**Background**

We run a fleet of legged inspection robots and pay for their repairs. Every leg joint needs the same unit: a rotary actuator with its motor, reduction gear, position sensing and driver in one housing. Today a failed driver often scraps a sound gearbox.

**Goals**

- 24 N·m lasting and 72 N·m peak at the output, which turns endlessly; the lasting torque holds 8 kg on a 0.3 m lever.
- 70 rpm (420°/s) at the lasting torque, from 48 V and at most 216 W.
- The output angle is known over a full turn at switch-on, without a homing move.
- Backlash of at most 20 arc minutes, and at most 2 N·m to turn the unpowered output, so that a leg can yield on landing.
- The electronics can be changed with hand tools, without opening the gears.

**Constraints**

- At most 90 mm across, 75 mm long and 850 g.
- The output carries a tilting moment of 20 N·m without help from the robot.
- Front mounting: eight M4 on a 70 mm circle, round a 60 mm pilot. Rear mounting: eight M3 on a 68 mm circle. Either may carry the full torque.
- Output: six M4 and three 4 mm dowels on a 30 mm circle, round a 22 mm pilot bore.
- The robot's harness ends in an XT30 (2+2) plug for power and CAN, and a three-pin serial plug of 1.25 mm pitch.
- Dry air from −20 to 50 °C, with the unit bolted to a metal link. No washing.
- 1,500 units a year, as a middle-priced product: repairs must pay, but this isn't an aerospace part.
- The maker is a precision machine shop that cuts its own gears. It can't grind tooth flanks, and the budget covers one press tool and no moulds.

The designer's answer:

**What the leg asks of the motor**

1. *Load cases.* Holding 8 kg at 0.3 m takes 8 × 9.81 × 0.3 = 23.5 N·m, so 24 N·m is the heating case. The 72 N·m peak sizes teeth, pins and joints. Output power is 24 × 7.33 rad/s = 176 W.

2. *Two gear stages, 39:1.* A single stage of 9:1 would need 72 / (9 × 0.95) = 8.4 N·m from the motor. Even with the air gap enlarged from 60 to 71 mm to use the 90 mm limit, the stack would grow from 10.5 to about 31 mm, and the unit to about 87 mm. Two stages of 6.5 and 6 need only 72 / (39 × 0.92) = 2.0 N·m.

3. *Motor.* It has 24 slots and 28 poles, which gives 168 weak cogging steps a turn and helps back-driving. Wound for 0.12 N·m/A, it gives 2.04 N·m at 17 A between two leads. At 80 rpm/V, 48 V allows 98 rpm at the output without load. The 70 rpm point needs 2,730 / 80 = 34 V plus the winding's drop.

**Fitting 39:1 into 75 mm**

4. *First stage inside the stator.* An outer rotor leaves the stator's 40 mm bore free for the first planetary stage. An inner rotor with both stages in front would add that stage's 16 mm and make the unit 83 mm long. As laid out it is 79 mm across and 67 mm long, over the dowel tips.

5. *Tooth numbers.* The first stage is 12/27/66 at module 0.5, the second 15/30/75 at module 0.7, each with three planets. At module 0.8 the second planets' 6 mm pins would reach a radius of 18 + 3 = 21 mm and break out of the output bearing's 20 mm seat.

6. *Tooth and pin loads.* At peak each second-stage pin carries 72 / (3 × 0.01575) = 1,520 N, half of it from each mesh. Contact stress at the sun is about 1,570 MPa (810 N on 10 mm, flank radii 1.8 and 3.6 mm), which asks for case-hardened 16MnCr5 and is for short peaks only. At the ring it is about 700 MPa, so quenched and tempered 42CrMo4 serves. The rings are broached in that state, and no later quench can warp their thin rims. Tooth-root stress at the peak is still to be calculated.

7. *Sharing the load.* The first carrier runs in one 30 × 37 × 4 bearing and can tilt about it. The second sun, pressed into this carrier, therefore finds its place between its three planets.

**Holding the leg**

8. *Output bearing.* One 40 × 51 × 5 crossed roller bearing takes the tilt. At 20 N·m and 8 kg it sees 2 × 20 / 0.0455 + 78 = 960 N, against 2,520 N static. Two 6 mm wide ball bearings side by side, which nearly use up the 75 mm, would each see 3,300 N.

9. *One piece centres gears and bearing.* The bearing housing fits over the second ring and also holds the output bearing, so the planets run true in their ring.

10. *Torque to the robot.* At the front, 72 N·m on a 34 mm radius is 2,120 N. Eight M3 screws hold this by friction if each clamps with 2.3 kN (0.12), and two 3 mm dowels stand by. Toward the rear mounting, three 2 mm spring pins carry 640 N each between barrel and plate. The eight rear holes open toward the rotor, so silicone stoppers keep swarf out of them; before a link is bolted on there, all eight are pulled, as their 1 mm heads would hold it off the plate. The link's screws may enter 6.5 mm at most, or they near the rotor.

11. *First ring.* Its 0.03 mm press in the aluminium barrel is gone once both are 70 K warmer. Four dogs carry its 10 N·m regardless.

**Heat**

12. *Copper loss.* A phase has 112 turns of about 34 mm in 0.56 mm wire, or 0.27 Ω. At 4.5 A rms the three lose 16 W cold and about 22 W hot. The stack is bonded onto a sleeve of the barrel, so the heat flows through the metal shell to the link.

13. *Driver loss.* Six MOSFETs press on a soft pad, squeezed to 1.9 mm, against a rib of the cover. Their heating at 50 °C isn't worked out yet.

**Knowing the angle at switch-on**

14. *Two magnets on the input side.* A rod from the output to the boards would need a hole through the rotor and both suns, where 3 mm leaves 1 mm of wall at the first sun's root, and it would take the rotor magnet's place on the axis. Instead a 40-tooth gear on the rotor drives a 39-tooth idler, each with a magnet under its own chip. Their phase repeats after 39 rotor turns, which is one output turn. Each rotor turn shifts it by 9.2°, and the gears' play is only 0.7°. The price is that the sensors don't see the reducer's backlash.

**Leads past a spinning rotor**

15. The winding's three phase leads and two thermistor leads run back in a groove of the barrel, outside the rotor. A nylon guide keeps them 1 mm or more from the rotor disc and holds their plugs in windows of the rear plate. The boards plug onto them as they are lowered. No cable crosses a moving joint.

**Making 1,500 a year**

- Barrel, rear plate and cover: 6061, turned and milled, black anodised. Steel would weigh 2.9 times as much.
- Bearing housing and cap: 7075, for their thin shoulders.
- Suns and planets: hobbed and case-hardened, flanks unground. Each sun's teeth run on as its press spline, so one hobbing pass cuts both.
- Carriers: 42CrMo4, turned, milled and reamed. Back plates: 7075.
- Laminations: 0.25 mm thick, as 0.35 mm would about double the eddy-current loss at 637 Hz (14 pole pairs at 2,730 rpm). 63,000 a year justify the one press tool.
- Rotor: 7075 disc and a mild steel yoke, broached to space 28 magnets.
- Lead guide: printed in nylon powder, since there is no mould.
- Encoder gears: hobbed acetal.
- Second planet pins: 100Cr6, turned, hardened and ground.
- Bought: bearings, needle cages, washers, magnets, dowel and spring pins, screws, silicone stoppers, plugs and sockets.

**Assembly and service**

1. Press the first ring into the barrel, bond on the wound stator and bed its leads.
2. Slide in the first carrier with its planets, from the rear.
3. Fit the second ring, the output carrier with housing, bearing and nut, then a chosen shim and the cap.
4. Let the rotor in from the rear by its three puller threads, down a sleeve that lines the barrel.
5. Fit the lead guide, then the rear plate with its wave washer, and push the stoppers into its mounting holes.
6. Add encoder gears, encoder board, driver board and cover.

For a driver change, four cover screws and four board screws free both boards. The reduction gears stay shut. The motor and encoder identification is then run again.

**Check against the brief**

- Peak 72 N·m: 2.04 × 39 × 0.92 = 73 N·m with cool magnets. The margin is thin and rests on the gears' efficiency; to be tested. Magnets 20 K warmer lose about 2.4% and miss it, so the driver must allow more than 17 A; how much depends on the iron's saturation and must be settled before release.
- Lasting 24 N·m, or 8 kg at 0.3 m: expected up to 25 °C on a metal link, though no sum of the winding's temperature shows it yet. Missed from there to 50 °C, where the driver lowers the current. Before release the motor needs a longer stack, with fewer turns of thicker wire, which cut the copper loss and keep the 80 rpm/V; the model doesn't have it yet. Its length has to be worked out for 50 °C. 8 mm and 75 g are still free, but each millimetre adds about 15 g, so the mass allows 5 mm at most. The stack adds rotor inertia and drag, and its heating at 50 °C is to be tested.
- 70 rpm from 48 V: met by calculation; 34 V + √3 × 6.4 A × 0.36 Ω (hot) = 38 V, which leaves √(48² − 38²) = 29 V for the inductance, whose voltage adds at right angles.
- 216 W: 176 / 0.92 + 22 = 213 W, which leaves 3 W for iron and driver, probably too little, as the 12 V and 3.3 V supplies alone may take 4.3 W; to be tested. First the motor must be redesigned so that copper, iron and driver lose at most 216 − 191 = 25 W. The longer stack saves copper loss but adds iron loss, even with 0.25 mm sheets; whether the sum then stays within 216 W is part of the test.
- Size: met, 79 × 67 mm.
- Mass: about 775 g; met, to be confirmed on the scale.
- Backlash: about 11 arc minutes at nominal sizes. Unground flanks will add some; to be tested.
- Back-driving: 2 N·m allows 0.05 N·m of drag at the rotor; to be tested.
- Endless turning: met; the output has no stops, and no cable crosses the joint.
- Angle at switch-on: met over one turn.
- Tilting moment: met, 2.6 times static. Landing shocks are to be tested.
- Mountings, output face and plugs: met in size. For the full torque, each plate pin's 640 N is within its 1,400 N in single shear (ISO 8752); the M3 screws need a tightening torque that gives 2.3 kN, not yet set.
- Dry air: met, but the unit has no gaskets and must stay dry.
- −20 °C start: to be tested with the chosen grease.
- Electronics change: met.
- Tooling limits: met, with one press tool, no moulds and no ground flanks.
- Price: not costed; unit and repair costs are needed before release.

Known weak spot: the outer rotor's inertia, an estimated 600 g·cm², becomes 0.09 kg·m² at the output and makes a leg less yielding. This stays open: the landing force has to be calculated with the leg's mass and speed, and if it is too high, the rotor must become lighter.

design.py (build123d, millimetres) builds the pieces and their assembly, and ends with product, the parts list, where each made piece names the folder of its shop programs. Its other words: bodies: what moves as one, the first standing still; joins: how the copies of a body hold; joints: a tree, each at 0 in the pose drawn; couples: gears, screws, belts and cables; cables: drawn only; order: each copy with the way it comes from, and how far; show: about six seconds of the product at work; stands: false if it is held, hung or bolted down; mounted: what a wall, door or bench holds; planet: wheels on a carrier; part_of: the larger machine; in_place: wound, tied or threaded where it sits; yearly: how many are made in a year; spec: the ratings, loads, sizes and flows of such a product; drives: what moves each axis; tools: tool points with their payload; tolerances: datums, sizes and fits that matter, by piece. Part 1 of 3:

FILE: design.py
"""Robot joint actuator with driver: outer-rotor motor, 39:1 planetary reducer, two encoders, 48 V driver.

The pieces are built round the axis Z, which runs from the driver cover's face (0) to the output; X points to the ports.
A pair of sizes named ..._Z is where a feature starts and ends along the axis.
"""
import math

from build123d import *


# ---- Shell
BODY_D, LENGTH, BOSS_D = 79, 67, 57
PORT_TILT = 23.5
COVER_Z, BOSS_Z, PLATE_Z, BARREL_Z = (0, 11.5), (11.5, 18), (18, 22), (22, 48)
FLANGE_Z, HOUSING_Z, CAP_Z = (48, 49.5), (49.5, 56), (56, 61)
EDGE, SEAM, LEAD_IN = 0.5, 0.2, 0.3  # chamfers
PILOT_PLAY, PRESS, BEARING_PRESS, RING_PRESS, KNURL_PRESS, BOND = 0.01, 0.02, 0.01, 0.03, 0.08, 0.05  # on the diameter
PITCH = {2: 0.4, 2.5: 0.45, 3: 0.5, 4: 0.7}
CLEARANCE = {2: 2.4, 2.5: 2.9, 3: 3.4}

# ---- Driver cover
COVER_BORE, CEILING, LIP = 54.5, 1.5, 0.7  # inside
WINDOW_W, LIP_X, RELIEF_X = 30, 26.7, 14.5
COVER_PCD, COVER_NOTCH_W, COVER_NOTCH_DEPTH, COVER_LUG_R = 52, 4.2, 2.2, 3.2
NOTCH_ROUND, POCKET_R = 0.8, 2.2
PAD_X, PAD_W, PAD_L, PAD_T, PAD_SQUEEZE, RIB_L = -15, 5, 29, 2.5, 0.6, 34  # thermal pad and the rib that it lies on

# ---- Rear plate
PLATE_PCD, PLATE_SCREW_ANGLE, PLATE_NOTCH_W, PLATE_NOTCH_DEPTH = 74, 36, 5, 2.5
REAR_MOUNT_PCD, REAR_MOUNT_ANGLE = 68, 13  # 8 x M3 for the robot's link
REAR_SCREW_ROOM = 7  # its screws may go 6.5 deep: spigot, barrel and rotor keep clear of them
REAR_STOPPER, REAR_STOPPER_HEAD = (3, 3.5), (4.5, 1)  # diameter and length
BOSS_BORE, BOSS_FLOOR, BOSS_LUG_R = 53, 17.8, 2.5
SPIGOT_BORE, SPIGOT_END, SPIGOT_GAP = 67.2, 23.6, 4
PLATE_KEY, PLATE_KEY_AT, PLATE_KEY_R, PLATE_KEY_ANGLES = (2, 6), 19.7, 37.25, (0, 126, 246)  # spring pins that take the torque to the rear mounting
HUB_D, HUB_END = 18, 23
PLATE_POCKET_D, PLATE_RIB_W, PLATE_RIB_ANGLES, PLATE_POCKET_FLOOR = 63, 11, (90, 240, 345), 19.5
LEAD_WAY_W, LEAD_WAY_R, LEAD_WAY_ROUND, PLUG_ROOM = 9, 37.6, 1.6, 0.8  # way of the motor leads, and the windows round their plugs

# ---- Barrel, bearing housing and cap, inside and front
BARREL_BORE, WEB_Z, RELIEF_D, RELIEF_START = 70, (41.7, 43.6), 75, 29.8
INNER_WEB_Z, INNER_WEB_D = (40.7, 42.2), (48, 45)  # where the web steps back to the sleeve, on the motor's side and on the gears'
SLEEVE_START, SLEEVE_LIP_BORE, STACK_SEAT_D = 26.4, 30, 43
FRONT_PCD, FRONT_SCREW_ANGLE, FRONT_SCREW_SEAT, FRONT_HEAD_BORE = 68, 22.5, 57.8, 6
DOWEL_ANGLE, DOWEL_D, DOWEL_PLAY, DOWEL_Z = 102, 3, 0.1, (44, 58)
FRONT_MOUNT_PCD = 70  # 8 x M4 for the robot's link
KIDNEY_PCD, KIDNEY_W, KIDNEY_ARC = 69, 6.4, 18  # lightening slots behind them
HOUSING_LIP_START, HOUSING_LIP_BORE, HOUSING_CORNER, SHIM_T = 55.7, 47.6, 1, 0.2
CAP_PILOT_D, CAP_PILOT_PLAY, HOUSING_CONE, CONE_ROOM = 55, 0.03, 3.5, 0.3  # the sleeve round the output bearing stands on a cone
CAP_BOSS_D, CAP_BOSS_END = 60, 64.2

# ---- Bearings: bore, outside, width, and where each starts
OUTPUT_BEARING, OUTPUT_BEARING_AT = (40, 51, 5), 57
CARRIER_BEARING, CARRIER_BEARING_AT = (30, 37, 4), 26.9
ROTOR_BEARING, REAR_BEARING_AT, FRONT_BEARING_AT = (8, 14, 4), 19.2, 26.5
IDLER_BEARING, IDLER_BEARING_AT = (3, 7, 3), 18
ROTOR_SHOULDER_D, ROTOR_LIP_BORE, WAVE_H, RING_EDGE = 9.8, 12.4, 0.7, 0.15
JOURNAL_PRESS = 0.004  # on the rotor's rear journal and in the output bearing, whose thin rings bear no more
SLIP = 0.02  # play of the thin rings that slide onto their seats, or are bonded there with retaining compound
IDLER_SEAT_D = IDLER_BEARING[1] + SLIP

SLOTS, POLES = 24, 28
STATOR_D, STATOR_BORE, STATOR_FLAT = 60, 40, 19.6
SLOT_ROOT_R, TOOTH_W, SHOE_R, SLOT_MOUTH = 22, 3.2, 29.1, 2
SHEET, SHEETS, STACK_START = 0.25, 42, 27.9
STACK_END = STACK_START + SHEET * SHEETS
COIL_R, COIL_BUILD = (22.4, 28.6), (1.25, 2)  # at the tooth's root and at its shoe
COAT, COAT_R = 0.15, (21.6, 29.3)  # epoxy between the stack and the coils
AIR_GAP, MAGNET_T, MAGNET_W, MAGNET_Z = 0.4, 1.7, 5.6, (STACK_START, STACK_END)
MAGNET_R = STATOR_D / 2 + AIR_GAP
YOKE_BORE, YOKE_D, YOKE_START = 2 * (MAGNET_R + MAGNET_T), 67, 25.5
YOKE_RIB_H, MAGNET_PLAY = 0.5, 0.1  # ribs in the yoke space the magnets
DISC_Z, DISC_RIM_BORE, DISC_WINDOW_D, DISC_WINDOW_PCD = (23.6, 25.2), 61, 14, 38
PULLER_PCD = 52  # 3 x M3, by which the rotor is let in and drawn out against its magnets

# ---- Reducer: (1 + 66 / 12) x (1 + 75 / 15) = 39
MODULE_1, SUN_1, PLANET_1, RING_1 = 0.5, 12, 27, 66
MODULE_2, SUN_2, PLANET_2, RING_2 = 0.7, 15, 30, 75
SHIFT, THINNING, RING_ADDENDUM = 0.3, 0.015, 0.8  # the thinned teeth give 8 arc minutes of backlash, and the needles 3 more
ORBIT_1, ORBIT_2 = MODULE_1 * (SUN_1 + PLANET_1) / 2, MODULE_2 * (SUN_2 + PLANET_2) / 2
RATIO_1, RATIO_2 = 1 + RING_1 / SUN_1, 1 + RING_2 / SUN_2
WASHER_T, END_PLAY, NEEDLE_PLAY, RUNNING_PLAY = 0.2, 0.2, 0.01, 0.04
CAGE_1, CAGE_2 = (3, 6, 7), (6, 9, 10)  # needle cages: pin, planet's bore, planet's width
WASHER_1_D, WASHER_2_D = 8, 12
ROOM_1 = (31.1, 31.1 + CAGE_1[2] + 2 * WASHER_T + END_PLAY)  # between back plate and carrier
ROOM_2 = (45, 45 + CAGE_2[2] + 2 * WASHER_T + END_PLAY)
SUN_1_Z, SPLINE_1_D, SPLINE_1_BORE, SPLINE_1_START = (30.4, 38.3), 6, 5.3, 23.4  # each sun's teeth run on, cut down, as its spline
RING_1_TEETH_Z, RING_1_END, RING_1_RELIEF = (31.2, 38.5), 39.4, 34.4
DOGS, DOG_W, DOG_END, DOG_SLOT_R = 4, 5, 42, 20.3  # on the first ring's end; they take its torque into the barrel
CARRIER_1_D, CARRIER_1_END, CARRIER_1_HUB_D, CARRIER_1_HUB_END, POST_1_R, POST_1_SCREW_R = 28, 42.1, 16, 44.5, 8, 11.3
BACK_1_START, BACK_1_SHOULDER_D, BACK_1_SCREW_SEAT, BACK_1_HEAD_BORE = 26.1, 31.6, 28.8, 4.2
PIN_1_Z = (28.9, 40.9)
KEY_1, KEY_1_AT, KEY_1_R, KEY_1_ANGLE = (1.5, 5), 29.3, 12.4, 73  # spring pins that carry the back plate's half of the torque into the posts
SPLINE_2_D, SPLINE_2_BORE, SPLINE_2_START, SUN_2_END, SUN_2_BORE = 11.4, 10.1, 38.8, 55.6, 5.5
RING_2_D, RING_2_Z, RING_2_ROOT, RING_2_MOUTH = 58, (44.8, 55.5), 0.5, 0.7
CARRIER_2_D, POST_2_R, POST_2_SCREW_R, CARRIER_2_POCKET_D, CARRIER_2_POCKET_END = 43.5, 14.5, 18, 19, 60
BACK_2_START, BACK_2_BORE = 42.6, 20
PIN_2_END_D, PIN_2_Z, PIN_2_STEP = 5, (42.7, 59.1), 45.1
KEY_2, KEY_2_AT, KEY_2_R, KEY_2_ANGLE = (2, 6), 42.7, 18.6, 73.5

# ---- Output face: 6 x M4 and three dowels round a pilot bore
OUTPUT_FACE, OUTPUT_PCD, OUTPUT_THREAD_DEPTH, OUTPUT_PILOT_D, OUTPUT_PILOT_DEPTH = 64.5, 30, 5.5, 22, 3
OUTPUT_DOWEL_D, OUTPUT_DOWEL_L = 4, 8
NUT_THREAD, NUT_PITCH, NUT_RELIEF_D, NUT_RELIEF_Z = 39, 0.5, 38.2, (60.9, 61.9)
NUT_D, NUT_END, SPANNER_HOLE, SPANNER_DEPTH = 45.4, 64.2, 1.5, 1.2
NUT_FACE_D, NUT_STEP = CARRIER_2_D, 0.2  # the nut clamps the inner ring only, and stands back from the outer ring
NUT_COLLAR_D, NUT_COLLAR_END, LABYRINTH_GAP, LABYRINTH_STEP = 47, 62.8, 0.15, 0.3  # nut and cap make a greased labyrinth over the rollers

# ---- Encoders: a vernier pair of gears, each with a magnet; rotor and idler turn 39 and 40 times in one turn of the output
ENCODER_MODULE, ENCODER_TEETH, IDLER_TEETH, ENCODER_THINNING = 0.4, 40, 39, 0.05
ENCODER_GEAR_Z, GEAR_SEAT_D, GEAR_FLAT = (15.1, 17.1), 7, 3.2
IDLER_ANGLE, IDLER_R = 90, ENCODER_MODULE * (ENCODER_TEETH + IDLER_TEETH) / 2
IDLER_COLLAR_D, IDLER_COLLAR_END, IDLER_SHOULDER_D, IDLER_LIP_BORE = 9, 17.5, 4.2, 5.8
SENSE_MAGNET_D, SENSE_MAGNET_H = 5, 2

# ---- Boards, in their own frame: X to the ports, Z toward the cover, Y against the actuator's Y
DRIVER_Z, SPACER_L, SPACER_D, ENCODER_BOARD_T = (6.5, 8.1), 4, 4, 1
DRIVER_T = DRIVER_Z[1] - DRIVER_Z[0]
ENCODER_BOARD_Z = (DRIVER_Z[1] + SPACER_L, DRIVER_Z[1] + SPACER_L + ENCODER_BOARD_T)
DRIVER_D, DRIVER_EDGE_X, TAB_X, TAB_Y = 53.5, 23.2, 26.5, (-14, -5)
ENCODER_BOARD_D, ENCODER_EDGE_X, ENCODER_STEP_Y, LEAD_NOTCH_X, LEAD_NOTCH_W = 52, 24, -4.2, -18.2, 12.8
BOARD_SCREW_R, BOARD_SCREW_ANGLE, BOARD_HOLE, LUG_ROOM = 23.2, 62, 2.2, 0.5
PHASE_X, PHASE_PITCH, PHASE_HOLE = -21.5, 3.5, 1.7
MR30, MR30_H, MR30_WALL, MR30_PIN_D, MR30_CUP_D = (5.2, 11.2), 7, 0.6, 1.5, 2  # MR30 socket and plug of the phases
THERMISTOR_X, THERMISTOR_Y, THERMISTOR_PITCH, THERMISTOR_HOLE = -15.3, -6.7, 1.25, 0.6
THERMISTOR_SOCKET, THERMISTOR_PLUG, PLUG_PLAY, PLUG_TRAVEL = (3.2, 4.3, 4.7), (2.2, 3.3, 4.2), 0.1, 0.5
BRIDGE_PITCH, FET_PITCH, FET_SIZE, FET_H = 10, 4.6, 3.3, 1
LINK_AT, LINK_SIZE = (1, 20.5), (6.6, 3.4)  # stacking connector
POWER_X, POWER_Y, POWER_H = (15.5, 26.5), (-5, 8.9), 5.2  # XT30 (2+2) socket
POWER_PIN_Y, POWER_PIN_D, POWER_LEG_X, POWER_LEG_D, POWER_HOLE = (-2.3, 2.7), 2, 14, 1.6, 1.9
CAN_Y, CAN_PIN_D, CAN_LEG_X, CAN_PIN_H, CAN_HOLE = 6.6, 0.7, (14.3, 12.3), (1.6, 3.6), 1
SERIAL_X, SERIAL_Y, SERIAL_H, SERIAL_PITCH = (21.5, 26.3), (-13.4, -5.4), 3.8, 1.25
SERIAL_TAB_X, SERIAL_TAB_Y = (23.6, 25.4), (3, 3.8)  # its two solder tabs, from its middle

# ---- Motor leads, and the guide that carries them and their plugs over the rotor
LEAD_D, LEAD_Y, LEAD_BEND, LEAD_X, LEAD_Z = 1.3, (-2.1, -0.7, 0.7), 4.2, -36.4, (20.8, STACK_END + 2.1)
SENSOR_LEAD_D, SENSOR_LEAD_Y, SENSOR_LEAD_BEND, SENSOR_LEAD_Z, BEAD = 0.6, (1.8, 2.4), 2, 21.3, (1, 2, 1.2)
GUIDE_Z, GUIDE_FLOOR, GUIDE_WALL, GUIDE_GROOVE, GUIDE_PLAY = (PLATE_POCKET_FLOOR, 22.6), 21.8, 1.2, 2.2, 0.1
GUIDE_TAIL_X, GUIDE_CHEEK_X, GUIDE_CHEEK_END, GUIDE_FLOOR_X, GUIDE_FAN_X = -36.2, -34.4, 25, -33.2, (-30.4, -27.2, -24)
GUIDE_SCREW_Y, GUIDE_EAR_D, INSERT = 10.8, 6, (3, 3)


def polar(r, angle):
    return r * math.cos(math.radians(angle)), r * math.sin(math.radians(angle))


def pattern(r, count, first=0):
    return [polar(r, first + 360 * k / count) for k in range(count)]


COVER_SCREWS = pattern(COVER_PCD / 2, 4, 45)
PLATE_SCREWS = pattern(PLATE_PCD / 2, 6, PLATE_SCREW_ANGLE)
REAR_MOUNTS = pattern(REAR_MOUNT_PCD / 2, 8, REAR_MOUNT_ANGLE)
BOARD_ANGLES = [half + side * BOARD_SCREW_ANGLE for half in (0, 180) for side in (1, -1)]
BOARD_SCREWS = [polar(BOARD_SCREW_R, a) for a in BOARD_ANGLES]
FRONT_SCREWS = pattern(FRONT_PCD / 2, 8, FRONT_SCREW_ANGLE)
FRONT_MOUNTS = pattern(FRONT_MOUNT_PCD / 2, 8)
DOWELS = pattern(FRONT_PCD / 2, 2, DOWEL_ANGLE)
PLATE_KEYS = [polar(PLATE_KEY_R, a) for a in PLATE_KEY_ANGLES]
PINS_1, POST_1_SCREWS, KEYS_1 = pattern(ORBIT_1, 3), pattern(POST_1_SCREW_R, 3, 60), pattern(KEY_1_R, 3, KEY_1_ANGLE)
PINS_2, POST_2_SCREWS, KEYS_2 = pattern(ORBIT_2, 3), pattern(POST_2_SCREW_R, 3, 60), pattern(KEY_2_R, 3, KEY_2_ANGLE)
OUTPUT_HOLES, OUTPUT_DOWELS = pattern(OUTPUT_PCD / 2, 6, 30), pattern(OUTPUT_PCD / 2, 3, 60)
DISC_WINDOWS = pattern(DISC_WINDOW_PCD / 2, 6)
IDLER = polar(IDLER_R, IDLER_ANGLE)
SPANNER_HOLES = pattern((NUT_THREAD + NUT_D) / 4, 4)
PHASE_PADS = [(PHASE_X, k * PHASE_PITCH) for k in (-1, 0, 1)]
THERMISTOR_PADS = [(THERMISTOR_X, THERMISTOR_Y + side * THERMISTOR_PITCH / 2) for side in (1, -1)]
THERMISTOR_PLUG_AT = (THERMISTOR_X, -THERMISTOR_Y)
GUIDE_SCREWS = [(PHASE_X, side * GUIDE_SCREW_Y) for side in (1, -1)]
PULLER_HOLES = pattern(PULLER_PCD / 2, 3, 30)
FETS = [(PAD_X, k * BRIDGE_PITCH + side * FET_PITCH / 2) for k in (-1, 0, 1) for side in (1, -1)]
RIB_END = DRIVER_Z[0] - FET_H - PAD_T + PAD_SQUEEZE
BEARING_END = OUTPUT_BEARING_AT + OUTPUT_BEARING[2]
CARRIER_BEARING_END = CARRIER_BEARING_AT + CARRIER_BEARING[2]
REAR_BEARING_END, FRONT_BEARING_END = REAR_BEARING_AT + ROTOR_BEARING[2], FRONT_BEARING_AT + ROTOR_BEARING[2]
BEAD_Z = STACK_END + 1.3
M2_THREAD_DEPTH, M2_5_THREAD_DEPTH = 5.5, 6.5
ON_FLOOR = (Align.CENTER, Align.CENTER, Align.MIN)


# ---- Features that many pieces share

def chamfered(points):
    """The corners of a closed half section; a third number on a corner is its chamfer."""
    out = []
    for k, (r, z, *c) in enumerate(points):
        for other in (points[k - 1], points[(k + 1) % len(points)]) if c else ():
            share = c[0] / math.dist((r, z), other[:2])
            out.append((r + (other[0] - r) * share, z + (other[1] - z) * share))
        if not c:
            out.append((r, z))
    return out


def half_section(points):
    with BuildSketch(Plane.XZ) as section:
        with BuildLine():
            Polyline(*chamfered(points), close=True)
        make_face()
    return section.sketch


def tube(bore, outside, start, end, c=0):
    """Half section of a plain ring or disc, with its edges chamfered by c."""
    edge = (c,) if c else ()
    inner = edge if bore else ()
    return [(bore / 2, start, *inner), (outside / 2, start, *edge), (outside / 2, end, *edge), (bore / 2, end, *inner)]


def prism(sketch, start, end, mode=Mode.ADD):
    extrude(sketch.moved(Pos(0, 0, min(start, end))), amount=abs(end - start), dir=(0, 0, 1), mode=mode)


def holes(places, d, start, end, mouth=0, point=0):
    """Holes from start to end, with a chamfer at the mouth and the drill's point beyond the end."""
    way = math.copysign(1, end - start)
    rim = [(d / 2 + mouth, start), (d / 2, start + way * mouth)] if mouth else [(d / 2, start)]
    with BuildPart() as drill:
        revolve(half_section([(0, start), *rim, (d / 2, end), (0, end + way * point)]), Axis.Z)
    with Locations(*places):
        add(drill.part, mode=Mode.SUBTRACT)


def drill_point(d):
    return d / 2 / math.tan(math.radians(70))


def tap_drill(size):
    return size - PITCH[size]


def blind_threads(places, size, start, end):
    """Tapped from start to end, and drilled two pitches deeper."""
    holes(places, size, start, end)
    holes(places, tap_drill(size), start, end + math.copysign(2 * PITCH[size], end - start), point=drill_point(tap_drill(size)))


def key_holes(places, key, start, end):
    """Drilled for spring pins."""
    holes(places, key[0], start, end + math.copysign(0.2, end - start), point=drill_point(key[0]))


def span(xs, ys, mode=Mode.ADD):
    """A rectangle between two x and two y."""
    with Locations((xs[0], ys[0])):
        Rectangle(xs[1] - xs[0], ys[1] - ys[0], align=(Align.MIN, Align.MIN), mode=mode)


def rounded(sketch, r):
    """The outline that a cutter of radius r leaves of a pocket."""
    with BuildSketch() as pocket:
        add(sketch)
        offset(amount=-r)
        offset(amount=r)
    return pocket.sketch


def notched_disc(d, places, width):
    """A disc with a round-ended notch from its rim to each screw."""
    with BuildSketch() as disc:
        Circle(d / 2)
        for x, y in places:
            SlotCenterPoint((1.2 * x, 1.2 * y), (x, y), width, mode=Mode.SUBTRACT)
        rim = [v for v in disc.vertices() if abs(math.hypot(v.X, v.Y) - d / 2) < 1e-4]
        fillet([v for v in rim if min(math.dist((v.X, v.Y), p) for p in places) < width], NOTCH_ROUND)
    return disc.sketch


def tip_d(module, teeth, shift=0):
    return module * (teeth + 2 + 2 * shift)


def toothed(module, teeth, shift, thinning, inner, outer, first=0):
    """Involute teeth of 20 degrees between two radii; the first tooth stands at the angle first."""
    pressure, pitch_r = math.radians(20), module * teeth / 2
    base_r = pitch_r * math.cos(pressure)
    involute = lambda a: math.tan(a) - a
    thick = module * (math.pi / 2 + 2 * shift * math.tan(pressure)) - thinning
    half = lambda r: math.degrees(thick / 2 / pitch_r + involute(pressure) - involute(math.acos(min(base_r / r, 1))))
    foot = max(inner, base_r)
    radii = (foot, 0.55 * foot + 0.45 * outer, outer)
    edges = []
    for k in range(teeth):
        at, gap = first + 360 * k / teeth, 360 / teeth
        flank = lambda side: [polar(r, at + side * half(r)) for r in radii][::-side]
        edges += [Edge.make_line(polar(inner, at - half(foot)), flank(-1)[0])] if foot > inner else []
        edges.append(Edge.make_three_point_arc(*flank(-1)))
        edges.append(Edge.make_three_point_arc(flank(-1)[-1], polar(outer, at), flank(1)[0]))
        edges.append(Edge.make_three_point_arc(*flank(1)))
        edges += [Edge.make_line(flank(1)[-1], polar(inner, at + half(foot)))] if foot > inner else []
        edges.append(Edge.make_three_point_arc(*(polar(inner, at + a) for a in (half(foot), gap / 2, gap - half(foot)))))
    with BuildSketch() as outline:
        add(Face(Wire(edges)))
    return outline.sketch


def spur(module, teeth, shift=0, thinning=THINNING, tip=None):
    return toothed(module, teeth, shift, thinning, module * (teeth / 2 - 1.25 + shift), (tip or tip_d(module, teeth, shift)) / 2)


def ring_bore(module, teeth):
    return module * (teeth - 2 * SHIFT - 2 * RING_ADDENDUM)


def ring_opening(module, teeth, first=0):
    return toothed(module, teeth, -SHIFT, -THINNING, ring_bore(module, teeth) / 2, module * (teeth / 2 + 1.25 - SHIFT), first)


def spline_hole(module, teeth, bore, d):
    """Takes a sun's cut-down teeth, tight on their flanks as on their tips."""
    return toothed(module, teeth, SHIFT, THINNING + PRESS, bore / 2, d / 2)


def flatted(d, flat):
    """A round with one flat toward -X."""
    with BuildSketch() as shape:
        Circle(d / 2)
        with Locations((-flat, 0)):
            Rectangle(d, d, align=(Align.MAX, Align.CENTER), mode=Mode.SUBTRACT)
    return shape.sketch


def posts(inner_r, outer_d, pins, planet_d, room):
    """The three posts that stand between the planets of a carrier."""
    with BuildSketch() as shape:
        Circle(outer_d / 2)
        Circle(inner_r, mode=Mode.SUBTRACT)
        with Locations(*pins):
            Circle(planet_d / 2 + room, mode=Mode.SUBTRACT)
        fillet(shape.vertices(), 1)
    return shape.sketch


def turned(profile):
    with BuildPart() as piece:
        revolve(half_section(profile), Axis.Z)
    return piece.part


# ---- Shell

def cover_room(whole=True, rib=False):
    """The cover's inside between its lugs, or only the relief over the sockets; both open into the window."""
    with BuildSketch() as room:
        span((RELIEF_X, BOSS_D / 2 + 2 * POCKET_R), (-WINDOW_W / 2, WINDOW_W / 2))
        if whole:
            Circle(COVER_BORE / 2)
        for x, y in COVER_SCREWS:
            SlotCenterPoint((1.05 * x, 1.05 * y), (x, y), 2 * COVER_LUG_R, mode=Mode.SUBTRACT)
        if rib:
            add(heat_path(RIB_L), mode=Mode.SUBTRACT)
    return rounded(room.sketch, POCKET_R)


def heat_path(length):
    with BuildSketch() as strip:
        with Locations((PAD_X, 0)):
            RectangleRounded(PAD_W, length, 1)
    return strip.sketch


def make_driver_cover():
    with BuildPart() as cover:
        prism(notched_disc(BOSS_D, COVER_SCREWS, COVER_NOTCH_W), COVER_Z[0], COVER_NOTCH_DEPTH)
        chamfer(cover.faces().sort_by(Axis.Z)[0].edges(), LEAD_IN)
        split(bisect_by=Plane.YZ.offset(LIP_X), keep=Keep.BOTTOM)
        prism(flatted(BOSS_D, LIP_X).rotate(Axis.Z, 180), COVER_NOTCH_DEPTH, COVER_Z[1])
        prism(cover_room(), RIB_END, COVER_Z[1], Mode.SUBTRACT)
        prism(cover_room(rib=True), CEILING, RIB_END, Mode.SUBTRACT)
        prism(cover_room(whole=False), LIP, CEILING, Mode.SUBTRACT)
        holes(COVER_SCREWS, CLEARANCE[2], COVER_NOTCH_DEPTH, COVER_Z[1])
    return cover.part


def boss_room(board_lugs):
    with BuildSketch() as room:
        Circle(BOSS_BORE / 2)
        with Locations(*COVER_SCREWS):
            Circle(BOSS_LUG_R, mode=Mode.SUBTRACT)
        for x, y in BOARD_SCREWS if board_lugs else ():
            SlotCenterPoint((1.1 * x, 1.1 * y), (x, y), 2 * BOSS_LUG_R, mode=Mode.SUBTRACT)
    return rounded(room.sketch, POCKET_R)


def lead_groove():
    """Along the barrel's wall, past the rotor."""
    with BuildSketch() as groove:
        with Locations((-LEAD_WAY_R, 0)):
            RectangleRounded(LEAD_WAY_W, LEAD_WAY_W, LEAD_WAY_ROUND, align=(Align.MIN, Align.CENTER))
    return groove.sketch


def plug_window():
    with BuildSketch() as window:
        for place, size in (((PHASE_X, 0), MR30), (THERMISTOR_PLUG_AT, THERMISTOR_SOCKET)):
            with Locations(place):
                RectangleRounded(size[0] + 2 * PLUG_ROOM, size[1] + 2 * PLUG_ROOM, LEAD_WAY_ROUND)
    return window.sketch


def plate_pockets():
    """Three pockets between ribs; one rib carries the idler, and the lead guide lies in the widest pocket."""
    with BuildSketch() as pockets:
        Circle(PLATE_POCKET_D / 2)
        Circle(HUB_D / 2 + 1, mode=Mode.SUBTRACT)
        for angle in PLATE_RIB_ANGLES:
            with Locations(polar(PLATE_POCKET_D / 4, angle)):
                Rectangle(PLATE_POCKET_D / 2 + 1, PLATE_RIB_W, rotation=angle, mode=Mode.SUBTRACT)
    return rounded(pockets.sketch, 3.1)


def spigot_room():
    """Inside the spigot, with a gap in it at each mounting hole."""
    with BuildSketch() as room:
        Circle(SPIGOT_BORE / 2)
        for x, y in REAR_MOUNTS:
            SlotCenterPoint((x, y), (1.05 * x, 1.05 * y), SPIGOT_GAP)
    return room.sketch


PLATE_PROFILE = [(ROTOR_LIP_BORE / 2, PLATE_Z[0] + PLATE_NOTCH_DEPTH), (BODY_D / 2, PLATE_Z[0] + PLATE_NOTCH_DEPTH), (BODY_D / 2, PLATE_Z[1], SEAM),
                 ((BARREL_BORE - PILOT_PLAY) / 2, PLATE_Z[1]), ((BARREL_BORE - PILOT_PLAY) / 2, SPIGOT_END, LEAD_IN), (ROTOR_LIP_BORE / 2, SPIGOT_END)]


def make_rear_plate():
    with BuildPart() as plate:
        prism(notched_disc(BODY_D, PLATE_SCREWS, PLATE_NOTCH_W), PLATE_Z[0], PLATE_Z[0] + PLATE_NOTCH_DEPTH)
        chamfer(plate.faces().sort_by(Axis.Z)[0].edges(), EDGE)
        revolve(half_section(PLATE_PROFILE), Axis.Z)
        revolve(half_section([(0, BOSS_Z[0]), (BOSS_D / 2, BOSS_Z[0], LEAD_IN), (BOSS_D / 2, BOSS_Z[1]), (0, BOSS_Z[1])]), Axis.Z)
        prism(boss_room(False), BOSS_Z[0], ENCODER_BOARD_Z[1], Mode.SUBTRACT)
        prism(boss_room(True), ENCODER_BOARD_Z[1], BOSS_FLOOR, Mode.SUBTRACT)
        prism(spigot_room(), PLATE_Z[1], SPIGOT_END, Mode.SUBTRACT)
        revolve(half_section(tube(0, HUB_D, PLATE_Z[1], HUB_END)), Axis.Z)
        holes([(0, 0)], ROTOR_BEARING[1], HUB_END, REAR_BEARING_AT - WAVE_H, mouth=LEAD_IN)
        holes([(0, 0)], ROTOR_LIP_BORE, BOSS_FLOOR, HUB_END)
        holes([IDLER], IDLER_SEAT_D, BOSS_FLOOR, IDLER_BEARING_AT + IDLER_BEARING[2], mouth=LEAD_IN)
        holes([IDLER], IDLER_LIP_BORE, BOSS_FLOOR, PLATE_Z[1])
        prism(plate_pockets(), PLATE_POCKET_FLOOR, SPIGOT_END, Mode.SUBTRACT)
        prism(lead_groove(), PLATE_POCKET_FLOOR, SPIGOT_END, Mode.SUBTRACT)
        prism(plug_window(), BOSS_FLOOR, PLATE_POCKET_FLOOR, Mode.SUBTRACT)
        holes(GUIDE_SCREWS, CLEARANCE[2], BOSS_FLOOR, PLATE_POCKET_FLOOR)
        holes(PLATE_SCREWS, CLEARANCE[2], *PLATE_Z)
        holes(REAR_MOUNTS, 3, *PLATE_Z)
        key_holes(PLATE_KEYS, PLATE_KEY, PLATE_Z[1], PLATE_KEY_AT)
        blind_threads(COVER_SCREWS, 2, BOSS_Z[0], BOSS_Z[0] + M2_THREAD_DEPTH)
        blind_threads(BOARD_SCREWS, 2, ENCODER_BOARD_Z[1], BOSS_Z[0] + M2_THREAD_DEPTH)
    return plate.part


def guide_body(wall):
    """The leads' way from the barrel's groove, fanning out toward their plugs, with a wall round it."""
    neck, shoulder, ribs = GUIDE_FAN_X
    half = LEAD_WAY_W / 2 - GUIDE_PLAY - GUIDE_WALL + wall
    low, high = -PHASE_PITCH - GUIDE_GROOVE / 2 - wall, THERMISTOR_PLUG_AT[1] + GUIDE_GROOVE / 2 + wall
    with BuildSketch() as way:
        Polygon((GUIDE_TAIL_X, -half), (neck - wall / 2, -half), (shoulder - wall / 2, low), (ribs, low), (ribs, high), (shoulder - wall / 2, high), (neck - wall / 2, half),
                (GUIDE_TAIL_X, half), align=None)
    return way.sketch


def make_lead_guide():
    """A tray whose floor keeps the leads off the rotor; its cheeks stand in the barrel's groove."""
    sensor_y, half = THERMISTOR_PLUG_AT[1], LEAD_WAY_W / 2 - GUIDE_PLAY
    with BuildSketch() as outline:
        add(guide_body(GUIDE_WALL))
        SlotCenterPoint((PHASE_X, 0), GUIDE_SCREWS[0], GUIDE_EAR_D)
        SlotCenterPoint(((PHASE_X + THERMISTOR_X) / 2, sensor_y), THERMISTOR_PLUG_AT, GUIDE_GROOVE + 2 * GUIDE_WALL)
    with BuildSketch() as grooves:
        add(guide_body(0))
        for end in [*PHASE_PADS, THERMISTOR_PLUG_AT]:
            SlotCenterPoint(((GUIDE_FAN_X[2] - 1 + end[0]) / 2, end[1]), end, GUIDE_GROOVE)
    with BuildSketch() as cheeks:
        span((GUIDE_TAIL_X, GUIDE_CHEEK_X), (-half, half))
    with BuildSketch() as inlet:
        span((GUIDE_TAIL_X, GUIDE_FLOOR_X), (GUIDE_WALL - half, half - GUIDE_WALL))
    with BuildPart() as guide:
        prism(outline.sketch, *GUIDE_Z)
        prism(cheeks.sketch, GUIDE_Z[1], GUIDE_CHEEK_END)
        chamfer(guide.faces().sort_by(Axis.Z)[-1].edges(), LEAD_IN)
        prism(grooves.sketch, GUIDE_Z[0], GUIDE_FLOOR, Mode.SUBTRACT)
        prism(inlet.sketch, GUIDE_FLOOR, GUIDE_CHEEK_END, Mode.SUBTRACT)
        holes(GUIDE_SCREWS, INSERT[0], *GUIDE_Z)
    return guide.part


def kidneys():
    """A slot behind each front mounting hole; next to a dowel it is a plain hole."""
    with BuildSketch() as slots:
        for angle in range(0, 360, 45):
            if abs(angle % 180 - DOWEL_ANGLE) < KIDNEY_ARC:
                with Locations(polar(KIDNEY_PCD / 2, angle)):
                    Circle(KIDNEY_W / 2)
            else:
                SlotArc(Edge.make_circle(KIDNEY_PCD / 2, Plane.XY.rotated((0, 0, angle - KIDNEY_ARC / 2)), 0, KIDNEY_ARC), KIDNEY_W)
    return slots.sketch


def dog_slots():
    """In the sleeve's lip; the first ring's dogs are tight between their flanks."""
    with BuildSketch() as slots:
        with PolarLocations(DOG_SLOT_R, DOGS, 180 / DOGS):
            RectangleRounded(DOG_SLOT_R - SLEEVE_LIP_BORE / 2 + 2, DOG_W - BEARING_PRESS, LEAD_WAY_ROUND, align=(Align.MAX, Align.CENTER))
    return slots.sketch


def sleeve():
    return flatted(STATOR_BORE - BOND, STATOR_FLAT - BOND / 2)


BARREL_PROFILE = [(BARREL_BORE / 2, BARREL_Z[0], LEAD_IN), (BODY_D / 2, BARREL_Z[0], SEAM), (BODY_D / 2, BARREL_Z[1], SEAM), (RING_2_D / 2, BARREL_Z[1], RING_2_MOUTH),
                  (RING_2_D / 2, WEB_Z[1]), (INNER_WEB_D[1] / 2, WEB_Z[1]), (INNER_WEB_D[1] / 2, INNER_WEB_Z[1]), (SLEEVE_LIP_BORE / 2, INNER_WEB_Z[1]),
                  (SLEEVE_LIP_BORE / 2, STACK_END), (STACK_SEAT_D / 2, STACK_END), (STACK_SEAT_D / 2, INNER_WEB_Z[0]), (INNER_WEB_D[0] / 2, INNER_WEB_Z[0]),
                  (INNER_WEB_D[0] / 2, WEB_Z[0]), (RELIEF_D / 2, WEB_Z[0]), (RELIEF_D / 2, RELIEF_START), (BARREL_BORE / 2, RELIEF_START)]


def make_barrel():
    with BuildPart() as barrel:
        prism(sleeve(), SLEEVE_START, STACK_END)
        chamfer(barrel.faces().sort_by(Axis.Z)[0].edges(), LEAD_IN)
        revolve(half_section(BARREL_PROFILE), Axis.Z)
        holes([(0, 0)], CARRIER_BEARING[1], SLEEVE_START, RING_1_END, mouth=LEAD_IN)
        prism(dog_slots(), RING_1_END, INNER_WEB_Z[1], Mode.SUBTRACT)
        prism(lead_groove(), BARREL_Z[0], RELIEF_START, Mode.SUBTRACT)
        holes(REAR_MOUNTS, SPIGOT_GAP, BARREL_Z[0], PLATE_Z[0] + REAR_SCREW_ROOM)
        blind_threads(PLATE_SCREWS, 2, BARREL_Z[0], BARREL_Z[0] + M2_THREAD_DEPTH)
        key_holes(PLATE_KEYS, PLATE_KEY, BARREL_Z[0], PLATE_KEY_AT + PLATE_KEY[1])
        holes(FRONT_SCREWS, 3, BARREL_Z[1], WEB_Z[0])
        holes(DOWELS, DOWEL_D - PRESS, BARREL_Z[1], DOWEL_Z[0] - 0.6, mouth=LEAD_IN)
        prism(kidneys(), WEB_Z[1], BARREL_Z[1], Mode.SUBTRACT)
    return barrel.part


HOUSING_SLEEVE_R, HOUSING_END = (CAP_PILOT_D - CAP_PILOT_PLAY) / 2, BEARING_END - 0.2
HOUSING_PROFILE = [(RING_2_D / 2, HOUSING_Z[0], RING_2_MOUTH), (BODY_D / 2, HOUSING_Z[0], SEAM), (BODY_D / 2, HOUSING_Z[1], SEAM), (HOUSING_SLEEVE_R, HOUSING_Z[1], HOUSING_CONE),
                   (HOUSING_SLEEVE_R, HOUSING_END, LEAD_IN), (OUTPUT_BEARING[1] / 2, HOUSING_END, LEAD_IN), (OUTPUT_BEARING[1] / 2, OUTPUT_BEARING_AT),
                   (HOUSING_LIP_BORE / 2, OUTPUT_BEARING_AT), (HOUSING_LIP_BORE / 2, HOUSING_LIP_START), (RING_2_D / 2, HOUSING_LIP_START, HOUSING_CORNER)]


def make_bearing_housing():
    """Holds both the second ring and the output bearing, and so centres the planets in the ring."""
    with BuildPart() as housing:
        revolve(half_section(HOUSING_PROFILE), Axis.Z)
        holes(FRONT_SCREWS, CLEARANCE[3], *HOUSING_Z)
        holes(DOWELS, DOWEL_D + DOWEL_PLAY, *HOUSING_Z, mouth=LEAD_IN)
        prism(kidneys(), *HOUSING_Z, Mode.SUBTRACT)
    return housing.part


CAP_PROFILE = [(CAP_PILOT_D / 2 + HOUSING_CONE + CONE_ROOM, CAP_Z[0]), (BODY_D / 2, CAP_Z[0], SEAM), (BODY_D / 2, CAP_Z[1], EDGE), (CAP_BOSS_D / 2, CAP_Z[1]),
               (CAP_BOSS_D / 2, CAP_BOSS_END, EDGE), (NUT_D / 2 + LABYRINTH_GAP, CAP_BOSS_END, SEAM), (NUT_D / 2 + LABYRINTH_GAP, NUT_COLLAR_END + LABYRINTH_STEP),
               (NUT_COLLAR_D / 2 + LABYRINTH_GAP, NUT_COLLAR_END + LABYRINTH_STEP), (NUT_COLLAR_D / 2 + LABYRINTH_GAP, BEARING_END + SHIM_T),
               (CAP_PILOT_D / 2, BEARING_END + SHIM_T), (CAP_PILOT_D / 2, CAP_Z[0] + HOUSING_CONE + CONE_ROOM)]


def make_bearing_cap():
    with BuildPart() as cap:
        revolve(half_section(CAP_PROFILE), Axis.Z)
        holes(FRONT_SCREWS, CLEARANCE[3], *CAP_Z)
        holes(FRONT_SCREWS, FRONT_HEAD_BORE, CAP_Z[1], FRONT_SCREW_SEAT)
        holes(DOWELS, DOWEL_D + DOWEL_PLAY, CAP_Z[0], DOWEL_Z[1] + 0.6, mouth=LEAD_IN)
        holes(FRONT_MOUNTS, 4, CAP_Z[1], CAP_Z[0], mouth=SEAM)
    return cap.part


# ---- Motor

def lamination():
    with BuildSketch() as sheet:
        Circle(STATOR_D / 2)
        Circle(SHOE_R, mode=Mode.SUBTRACT)
        with PolarLocations(STATOR_D / 2, SLOTS):
            Rectangle(3, SLOT_MOUTH, mode=Mode.SUBTRACT)
        Circle(SLOT_ROOT_R)
        with PolarLocations((SLOT_ROOT_R + SHOE_R) / 2, SLOTS, 180 / SLOTS):
            Rectangle(SHOE_R - SLOT_ROOT_R + 0.6, TOOTH_W)
        fillet(sheet.vertices().filter_by(lambda v: abs(math.hypot(v.X, v.Y) - SLOT_ROOT_R) < 1e-4 and abs(v.Y) > 0.1), 0.3)
        add(flatted(STATOR_BORE, STATOR_FLAT), mode=Mode.SUBTRACT)
    return sheet.sketch


def make_lamination():
    with BuildPart() as sheet:
        extrude(lamination(), SHEET)
    return sheet.part


def make_stator_insulation():
    """Lines the slots and covers both ends of the teeth; bore and rim stay bare."""
    with BuildSketch() as coated:
        add(lamination())
        offset(amount=COAT)
        Circle(COAT_R[1], mode=Mode.INTERSECT)
        Circle(COAT_R[0], mode=Mode.SUBTRACT)
    with BuildPart() as coat:
        prism(coated.sketch, STACK_START - COAT, STACK_END + COAT)
        prism(lamination(), STACK_START, STACK_END, Mode.SUBTRACT)
    return coat.part


def make_winding():
    """A coil on each tooth, and the crossovers and star point as a ring on their front ends."""
    stack, middle = STACK_END - STACK_START, (STACK_START + STACK_END) / 2
    with BuildPart() as coil:
        for r, build in zip(COIL_R, COIL_BUILD):
            with BuildSketch(Plane.YZ.offset(r)):
                RectangleRounded(TOOTH_W + 2 * build, stack + 2 * build, build)
        loft(ruled=True)
        with Locations((sum(COIL_R) / 2, 0)):
            Box(STATOR_D / 4, TOOTH_W + 2 * COAT + 0.04, stack + 2 * COAT + 0.04, mode=Mode.SUBTRACT)
    with BuildPart() as winding:
        revolve(half_section(tube(2 * COIL_R[1] - 4, 2 * COIL_R[1] - 0.4, STACK_END + 1.2, STACK_END + 2.4, 0.3)), Axis.Z)
        with Locations((0, 0, middle)), PolarLocations(0, SLOTS, 180 / SLOTS):
            add(coil.part)
    return winding.part


def make_thermistor():
    with BuildPart() as bead:
        Box(*BEAD, align=(Align.MIN, Align.CENTER, Align.CENTER))
        fillet(bead.edges().filter_by(Axis.X), 0.4)
    return bead.part


def magnet_seat(outside):
    """The top of a spindle: the magnet's pocket in its end, and the gear's knurled seat round it."""
    top, bottom = ENCODER_GEAR_Z
    pocket = (SENSE_MAGNET_D + BOND) / 2
    return [(0, top + SENSE_MAGNET_H), (pocket, top + SENSE_MAGNET_H), (pocket, top), (GEAR_SEAT_D / 2, top, SEAM), (GEAR_SEAT_D / 2, bottom), (outside / 2, bottom, 0.15)]


def gear_flat():
    with Locations((-GEAR_FLAT, 0, ENCODER_GEAR_Z[0])):
        Box(2, GEAR_SEAT_D, ENCODER_GEAR_Z[1] - ENCODER_GEAR_Z[0], align=(Align.MAX, Align.CENTER, Align.MIN), mode=Mode.SUBTRACT)


JOURNAL_D, YOKE_SEAT_D = ROTOR_BEARING[0] + JOURNAL_PRESS, YOKE_BORE - BOND
FRONT_JOURNAL_D = ROTOR_BEARING[0] - SLIP  # the first sun's spline swells it; its bearing is bonded on afterwards
DISC_PROFILE = [*magnet_seat(JOURNAL_D), (JOURNAL_D / 2, REAR_BEARING_END), (ROTOR_SHOULDER_D / 2, REAR_BEARING_END), (ROTOR_SHOULDER_D / 2, DISC_Z[0]),
                (YOKE_SEAT_D / 2, DISC_Z[0], SEAM), (YOKE_SEAT_D / 2, MAGNET_Z[0], SEAM),
                (DISC_RIM_BORE / 2, MAGNET_Z[0]), (DISC_RIM_BORE / 2, DISC_Z[1]), (ROTOR_SHOULDER_D / 2, DISC_Z[1]), (ROTOR_SHOULDER_D / 2, FRONT_BEARING_AT),
                (FRONT_JOURNAL_D / 2, FRONT_BEARING_AT), (FRONT_JOURNAL_D / 2, SUN_1_Z[0], LEAD_IN), (0, SUN_1_Z[0])]
SPLINE_1_FLOOR, CHIP_ROOM = SPLINE_1_START - 0.4, 0.8


def first_spline_hole():
    return spline_hole(MODULE_1, SUN_1, SPLINE_1_BORE, SPLINE_1_D)


def make_rotor_disc():
    with BuildPart() as disc:
        revolve(half_section(DISC_PROFILE), Axis.Z)
        holes([(0, 0)], SPLINE_1_BORE - 0.1, SUN_1_Z[0], SPLINE_1_FLOOR - CHIP_ROOM, mouth=EDGE, point=drill_point(SPLINE_1_BORE - 0.1))
        prism(first_spline_hole(), SPLINE_1_FLOOR, SUN_1_Z[0], Mode.SUBTRACT)
        holes(DISC_WINDOWS, DISC_WINDOW_D, *DISC_Z)
        holes(PULLER_HOLES, 3, *DISC_Z)
        gear_flat()
    return disc.part


YOKE_RIB_R = YOKE_BORE / 2 - YOKE_RIB_H
YOKE_PROFILE = [(YOKE_BORE / 2, YOKE_START, SEAM), (YOKE_D / 2, YOKE_START, SEAM), (YOKE_D / 2, MAGNET_Z[1], SEAM), (YOKE_RIB_R, MAGNET_Z[1], SEAM),
                (YOKE_RIB_R, MAGNET_Z[0]), (YOKE_BORE / 2, MAGNET_Z[0])]


def magnet_pockets():
    with BuildSketch() as pockets:
        Circle(YOKE_RIB_R - 0.1)
        with PolarLocations(YOKE_BORE / 2, POLES):
            Rectangle(4 * YOKE_RIB_H, MAGNET_W + MAGNET_PLAY)
        Circle(YOKE_BORE / 2, mode=Mode.INTERSECT)
    return pockets.sketch


def make_rotor_yoke():
    with BuildPart() as yoke:  # the ribs' ends stop it on the disc's rim
        revolve(half_section(YOKE_PROFILE), Axis.Z)
        prism(magnet_pockets(), *MAGNET_Z, Mode.SUBTRACT)
    return yoke.part


def make_rotor_magnet():
    with BuildSketch() as arc:
        Circle((YOKE_BORE - BOND) / 2)
        Circle(MAGNET_R, mode=Mode.SUBTRACT)
        span((0, YOKE_D), (-MAGNET_W / 2, MAGNET_W / 2), Mode.INTERSECT)
    with BuildPart() as magnet:
        prism(arc.sketch, *MAGNET_Z)
    return magnet.part


# ---- First stage

SPLINE_1_TIP = SPLINE_1_D + BEARING_PRESS
SUN_1_PROFILE = [(0, SPLINE_1_START), (SPLINE_1_TIP / 2, SPLINE_1_START, LEAD_IN), (SPLINE_1_TIP / 2, SUN_1_Z[0]),
                 (tip_d(MODULE_1, SUN_1, SHIFT) / 2, SUN_1_Z[0]), (tip_d(MODULE_1, SUN_1, SHIFT) / 2, SUN_1_Z[1], LEAD_IN), (0, SUN_1_Z[1])]


def cut_teeth(outline, start, end):
    """Takes the gaps between the teeth out of a blank."""
    with BuildSketch() as gaps:
        Circle(BODY_D / 2)
        add(outline, mode=Mode.SUBTRACT)
    prism(gaps.sketch, start, end, Mode.SUBTRACT)


def make_first_sun():
    with BuildPart() as sun:
        revolve(half_section(SUN_1_PROFILE), Axis.Z)
        cut_teeth(spur(MODULE_1, SUN_1, SHIFT), SPLINE_1_START, SUN_1_Z[1])
    return sun.part


PLANET_1_PROFILE = tube(CAGE_1[1] + NEEDLE_PLAY, tip_d(MODULE_1, PLANET_1, -SHIFT), 0, CAGE_1[2], SEAM)
PLANET_2_PROFILE = tube(CAGE_2[1] + NEEDLE_PLAY, tip_d(MODULE_2, PLANET_2, -SHIFT), 0, CAGE_2[2], LEAD_IN)


def make_first_planet():
    with BuildPart() as planet:
        revolve(half_section(PLANET_1_PROFILE), Axis.Z)
        cut_teeth(spur(MODULE_1, PLANET_1, -SHIFT), 0, CAGE_1[2])
    return planet.part


RING_1_D = CARRIER_BEARING[1] + RING_PRESS
RING_1_PROFILE = [(RING_1_RELIEF / 2, CARRIER_BEARING_END), (RING_1_D / 2, CARRIER_BEARING_END, SEAM), (RING_1_D / 2, RING_1_TEETH_Z[1]), (RING_1_D / 2 - LEAD_IN, RING_1_END),
                  (RING_1_D / 2 - LEAD_IN, DOG_END), (RING_1_RELIEF / 2, DOG_END), (RING_1_RELIEF / 2, RING_1_TEETH_Z[1]),
                  (ring_bore(MODULE_1, RING_1) / 2, RING_1_TEETH_Z[1]), (ring_bore(MODULE_1, RING_1) / 2, RING_1_TEETH_Z[0]), (RING_1_RELIEF / 2, RING_1_TEETH_Z[0])]


def dogs():
    with BuildSketch() as bars:
        with PolarLocations(RING_1_D / 2, DOGS, 180 / DOGS):
            Rectangle(6, DOG_W)
    return bars.sketch


def make_first_ring():
    """It stops on the sleeve's lip, and the carrier bearing on it; the wave washer keeps both there."""
    with BuildPart() as keep:
        prism(dogs(), RING_1_END, DOG_END)
        chamfer(keep.edges().group_by(Axis.Z)[-1], LEAD_IN)
        revolve(half_section(tube(0, BODY_D, CARRIER_BEARING_END, RING_1_END)), Axis.Z)
    with BuildPart() as ring:
        revolve(half_section(RING_1_PROFILE), Axis.Z)
        add(keep.part, mode=Mode.INTERSECT)
        prism(ring_opening(MODULE_1, RING_1), *RING_1_TEETH_Z, Mode.SUBTRACT)
    return ring.part


def first_posts():
    return posts(POST_1_R, CARRIER_1_D, PINS_1, tip_d(MODULE_1, PLANET_1, -SHIFT), 0.6)


def second_spline_hole():
    return spline_hole(MODULE_2, SUN_2, SPLINE_2_BORE, SPLINE_2_D)

CARRIER_1_PROFILE = [((SPLINE_2_BORE - 0.1) / 2, ROOM_1[1]), (CARRIER_1_D / 2, ROOM_1[1]), (CARRIER_1_D / 2, CARRIER_1_END, LEAD_IN), (CARRIER_1_HUB_D / 2, CARRIER_1_END),
                     (CARRIER_1_HUB_D / 2, CARRIER_1_HUB_END, LEAD_IN), ((SPLINE_2_BORE - 0.1) / 2, CARRIER_1_HUB_END, EDGE)]


def make_first_carrier():
    """It runs in one ball bearing, about which it can tilt, so that the second sun floats between its planets."""
    with BuildPart() as carrier:
        revolve(half_section(CARRIER_1_PROFILE), Axis.Z)
        prism(first_posts(), *ROOM_1)
        prism(second_spline_hole(), ROOM_1[1], CARRIER_1_HUB_END, Mode.SUBTRACT)
        holes(PINS_1, CAGE_1[0] - PRESS, ROOM_1[1], PIN_1_Z[1] + 0.5, mouth=SEAM)
        blind_threads(POST_1_SCREWS, 2, ROOM_1[0], ROOM_1[0] + M2_THREAD_DEPTH)
        key_holes(KEYS_1, KEY_1, ROOM_1[0], KEY_1_AT + KEY_1[1])
    return carrier.part


BACK_1_D = CARRIER_BEARING[0] - SLIP  # the plate takes up this play as it warms, so that the bearing keeps its own
BACK_1_PROFILE = [(ROTOR_BEARING[1] / 2, BACK_1_START, LEAD_IN), (BACK_1_SHOULDER_D / 2, BACK_1_START), (BACK_1_SHOULDER_D / 2, CARRIER_BEARING_AT),
                  (BACK_1_D / 2, CARRIER_BEARING_AT), (BACK_1_D / 2, ROOM_1[0], LEAD_IN), (ROTOR_LIP_BORE / 2, ROOM_1[0]),
                  (ROTOR_LIP_BORE / 2, FRONT_BEARING_END), (ROTOR_BEARING[1] / 2, FRONT_BEARING_END)]


def make_first_back_plate():
    with BuildPart() as plate:
        revolve(half_section(BACK_1_PROFILE), Axis.Z)
        holes(PINS_1, CAGE_1[0] + PRESS, ROOM_1[0], PIN_1_Z[0] - 0.6, mouth=SEAM)
        key_holes(KEYS_1, KEY_1, ROOM_1[0], KEY_1_AT)
        holes(POST_1_SCREWS, CLEARANCE[2], BACK_1_START, ROOM_1[0])
        holes(POST_1_SCREWS, BACK_1_HEAD_BORE, BACK_1_START, BACK_1_SCREW_SEAT)
    return plate.part


# ---- Second stage

SPLINE_2_TIP = SPLINE_2_D + PRESS
SUN_2_PROFILE = [(SUN_2_BORE / 2, SPLINE_2_START), (SPLINE_2_TIP / 2, SPLINE_2_START, LEAD_IN), (SPLINE_2_TIP / 2, CARRIER_1_HUB_END),
                 (tip_d(MODULE_2, SUN_2, SHIFT) / 2, CARRIER_1_HUB_END), (tip_d(MODULE_2, SUN_2, SHIFT) / 2, SUN_2_END, LEAD_IN), (SUN_2_BORE / 2, SUN_2_END)]


def make_second_sun():
    with BuildPart() as sun:
        revolve(half_section(SUN_2_PROFILE), Axis.Z)
        cut_teeth(spur(MODULE_2, SUN_2, SHIFT), SPLINE_2_START, SUN_2_END)
    return sun.part


def make_second_planet():
    with BuildPart() as planet:
        revolve(half_section(PLANET_2_PROFILE), Axis.Z)
        cut_teeth(spur(MODULE_2, PLANET_2, -SHIFT), 0, CAGE_2[2])
    return planet.part


RING_2_PROFILE = [(ring_bore(MODULE_2, RING_2) / 2, RING_2_Z[0], LEAD_IN), ((RING_2_D - PILOT_PLAY) / 2, RING_2_Z[0], LEAD_IN), ((RING_2_D - PILOT_PLAY) / 2, FLANGE_Z[0], RING_2_ROOT),
                  (BODY_D / 2, FLANGE_Z[0], SEAM), (BODY_D / 2, FLANGE_Z[1], SEAM), ((RING_2_D - PILOT_PLAY) / 2, FLANGE_Z[1], RING_2_ROOT),
                  ((RING_2_D - PILOT_PLAY) / 2, RING_2_Z[1], HOUSING_CORNER + 0.1), (ring_bore(MODULE_2, RING_2) / 2, RING_2_Z[1], LEAD_IN)]


def make_second_ring():
    with BuildPart() as ring:
        revolve(half_section(RING_2_PROFILE), Axis.Z)
        holes(FRONT_SCREWS, CLEARANCE[3], *FLANGE_Z)
        holes(DOWELS, DOWEL_D + DOWEL_PLAY, *FLANGE_Z)
        prism(kidneys(), *FLANGE_Z, Mode.SUBTRACT)
        prism(ring_opening(MODULE_2, RING_2, 180 / RING_2), *RING_2_Z, Mode.SUBTRACT)
    return ring.part


def second_posts():
    return posts(POST_2_R, CARRIER_2_D, PINS_2, tip_d(MODULE_2, PLANET_2, -SHIFT), 0.8)


OUTPUT_SEAT_D = OUTPUT_BEARING[0] + JOURNAL_PRESS
CARRIER_2_PROFILE = [(0, ROOM_2[1]), (CARRIER_2_D / 2, ROOM_2[1]), (CARRIER_2_D / 2, OUTPUT_BEARING_AT), (OUTPUT_SEAT_D / 2, OUTPUT_BEARING_AT),
                     (OUTPUT_SEAT_D / 2, NUT_RELIEF_Z[0], LEAD_IN), (NUT_RELIEF_D / 2, NUT_RELIEF_Z[0]), (NUT_RELIEF_D / 2, NUT_RELIEF_Z[1]), (NUT_THREAD / 2, NUT_RELIEF_Z[1]),
                     (NUT_THREAD / 2, OUTPUT_FACE, 0.4), (OUTPUT_PILOT_D / 2, OUTPUT_FACE, LEAD_IN), (OUTPUT_PILOT_D / 2, OUTPUT_FACE - OUTPUT_PILOT_DEPTH),
                     (0, OUTPUT_FACE - OUTPUT_PILOT_DEPTH)]


def make_output_carrier():
    with BuildPart() as carrier:
        revolve(half_section(CARRIER_2_PROFILE), Axis.Z)
        prism(second_posts(), *ROOM_2)
        holes([(0, 0)], CARRIER_2_POCKET_D, ROOM_2[1], CARRIER_2_POCKET_END)
        holes(PINS_2, CAGE_2[0] - PRESS, ROOM_2[1], PIN_2_Z[1] + 0.5, mouth=LEAD_IN)
        blind_threads(POST_2_SCREWS, 2.5, ROOM_2[0], ROOM_2[0] + M2_5_THREAD_DEPTH)
        key_holes(KEYS_2, KEY_2, ROOM_2[0], KEY_2_AT + KEY_2[1])
        blind_threads(OUTPUT_HOLES, 4, OUTPUT_FACE, OUTPUT_FACE - OUTPUT_THREAD_DEPTH)
        holes(OUTPUT_DOWELS, OUTPUT_DOWEL_D - PRESS, OUTPUT_FACE, LENGTH - OUTPUT_DOWEL_L - 0.6, mouth=LEAD_IN)
    return carrier.part


BACK_2_PROFILE = tube(BACK_2_BORE, CARRIER_2_D, BACK_2_START, ROOM_2[0], SEAM)
SINK_D = 5.7  # for ISO 10642 M2.5


def make_second_back_plate():
    with BuildPart() as plate:
        revolve(half_section(BACK_2_PROFILE), Axis.Z)
        holes(PINS_2, PIN_2_END_D, ROOM_2[0], BACK_2_START, mouth=SEAM)
        holes(KEYS_2, KEY_2[0], ROOM_2[0], BACK_2_START)
        holes(POST_2_SCREWS, CLEARANCE[2.5], BACK_2_START, ROOM_2[0], mouth=(SINK_D - CLEARANCE[2.5]) / 2)
    return plate.part
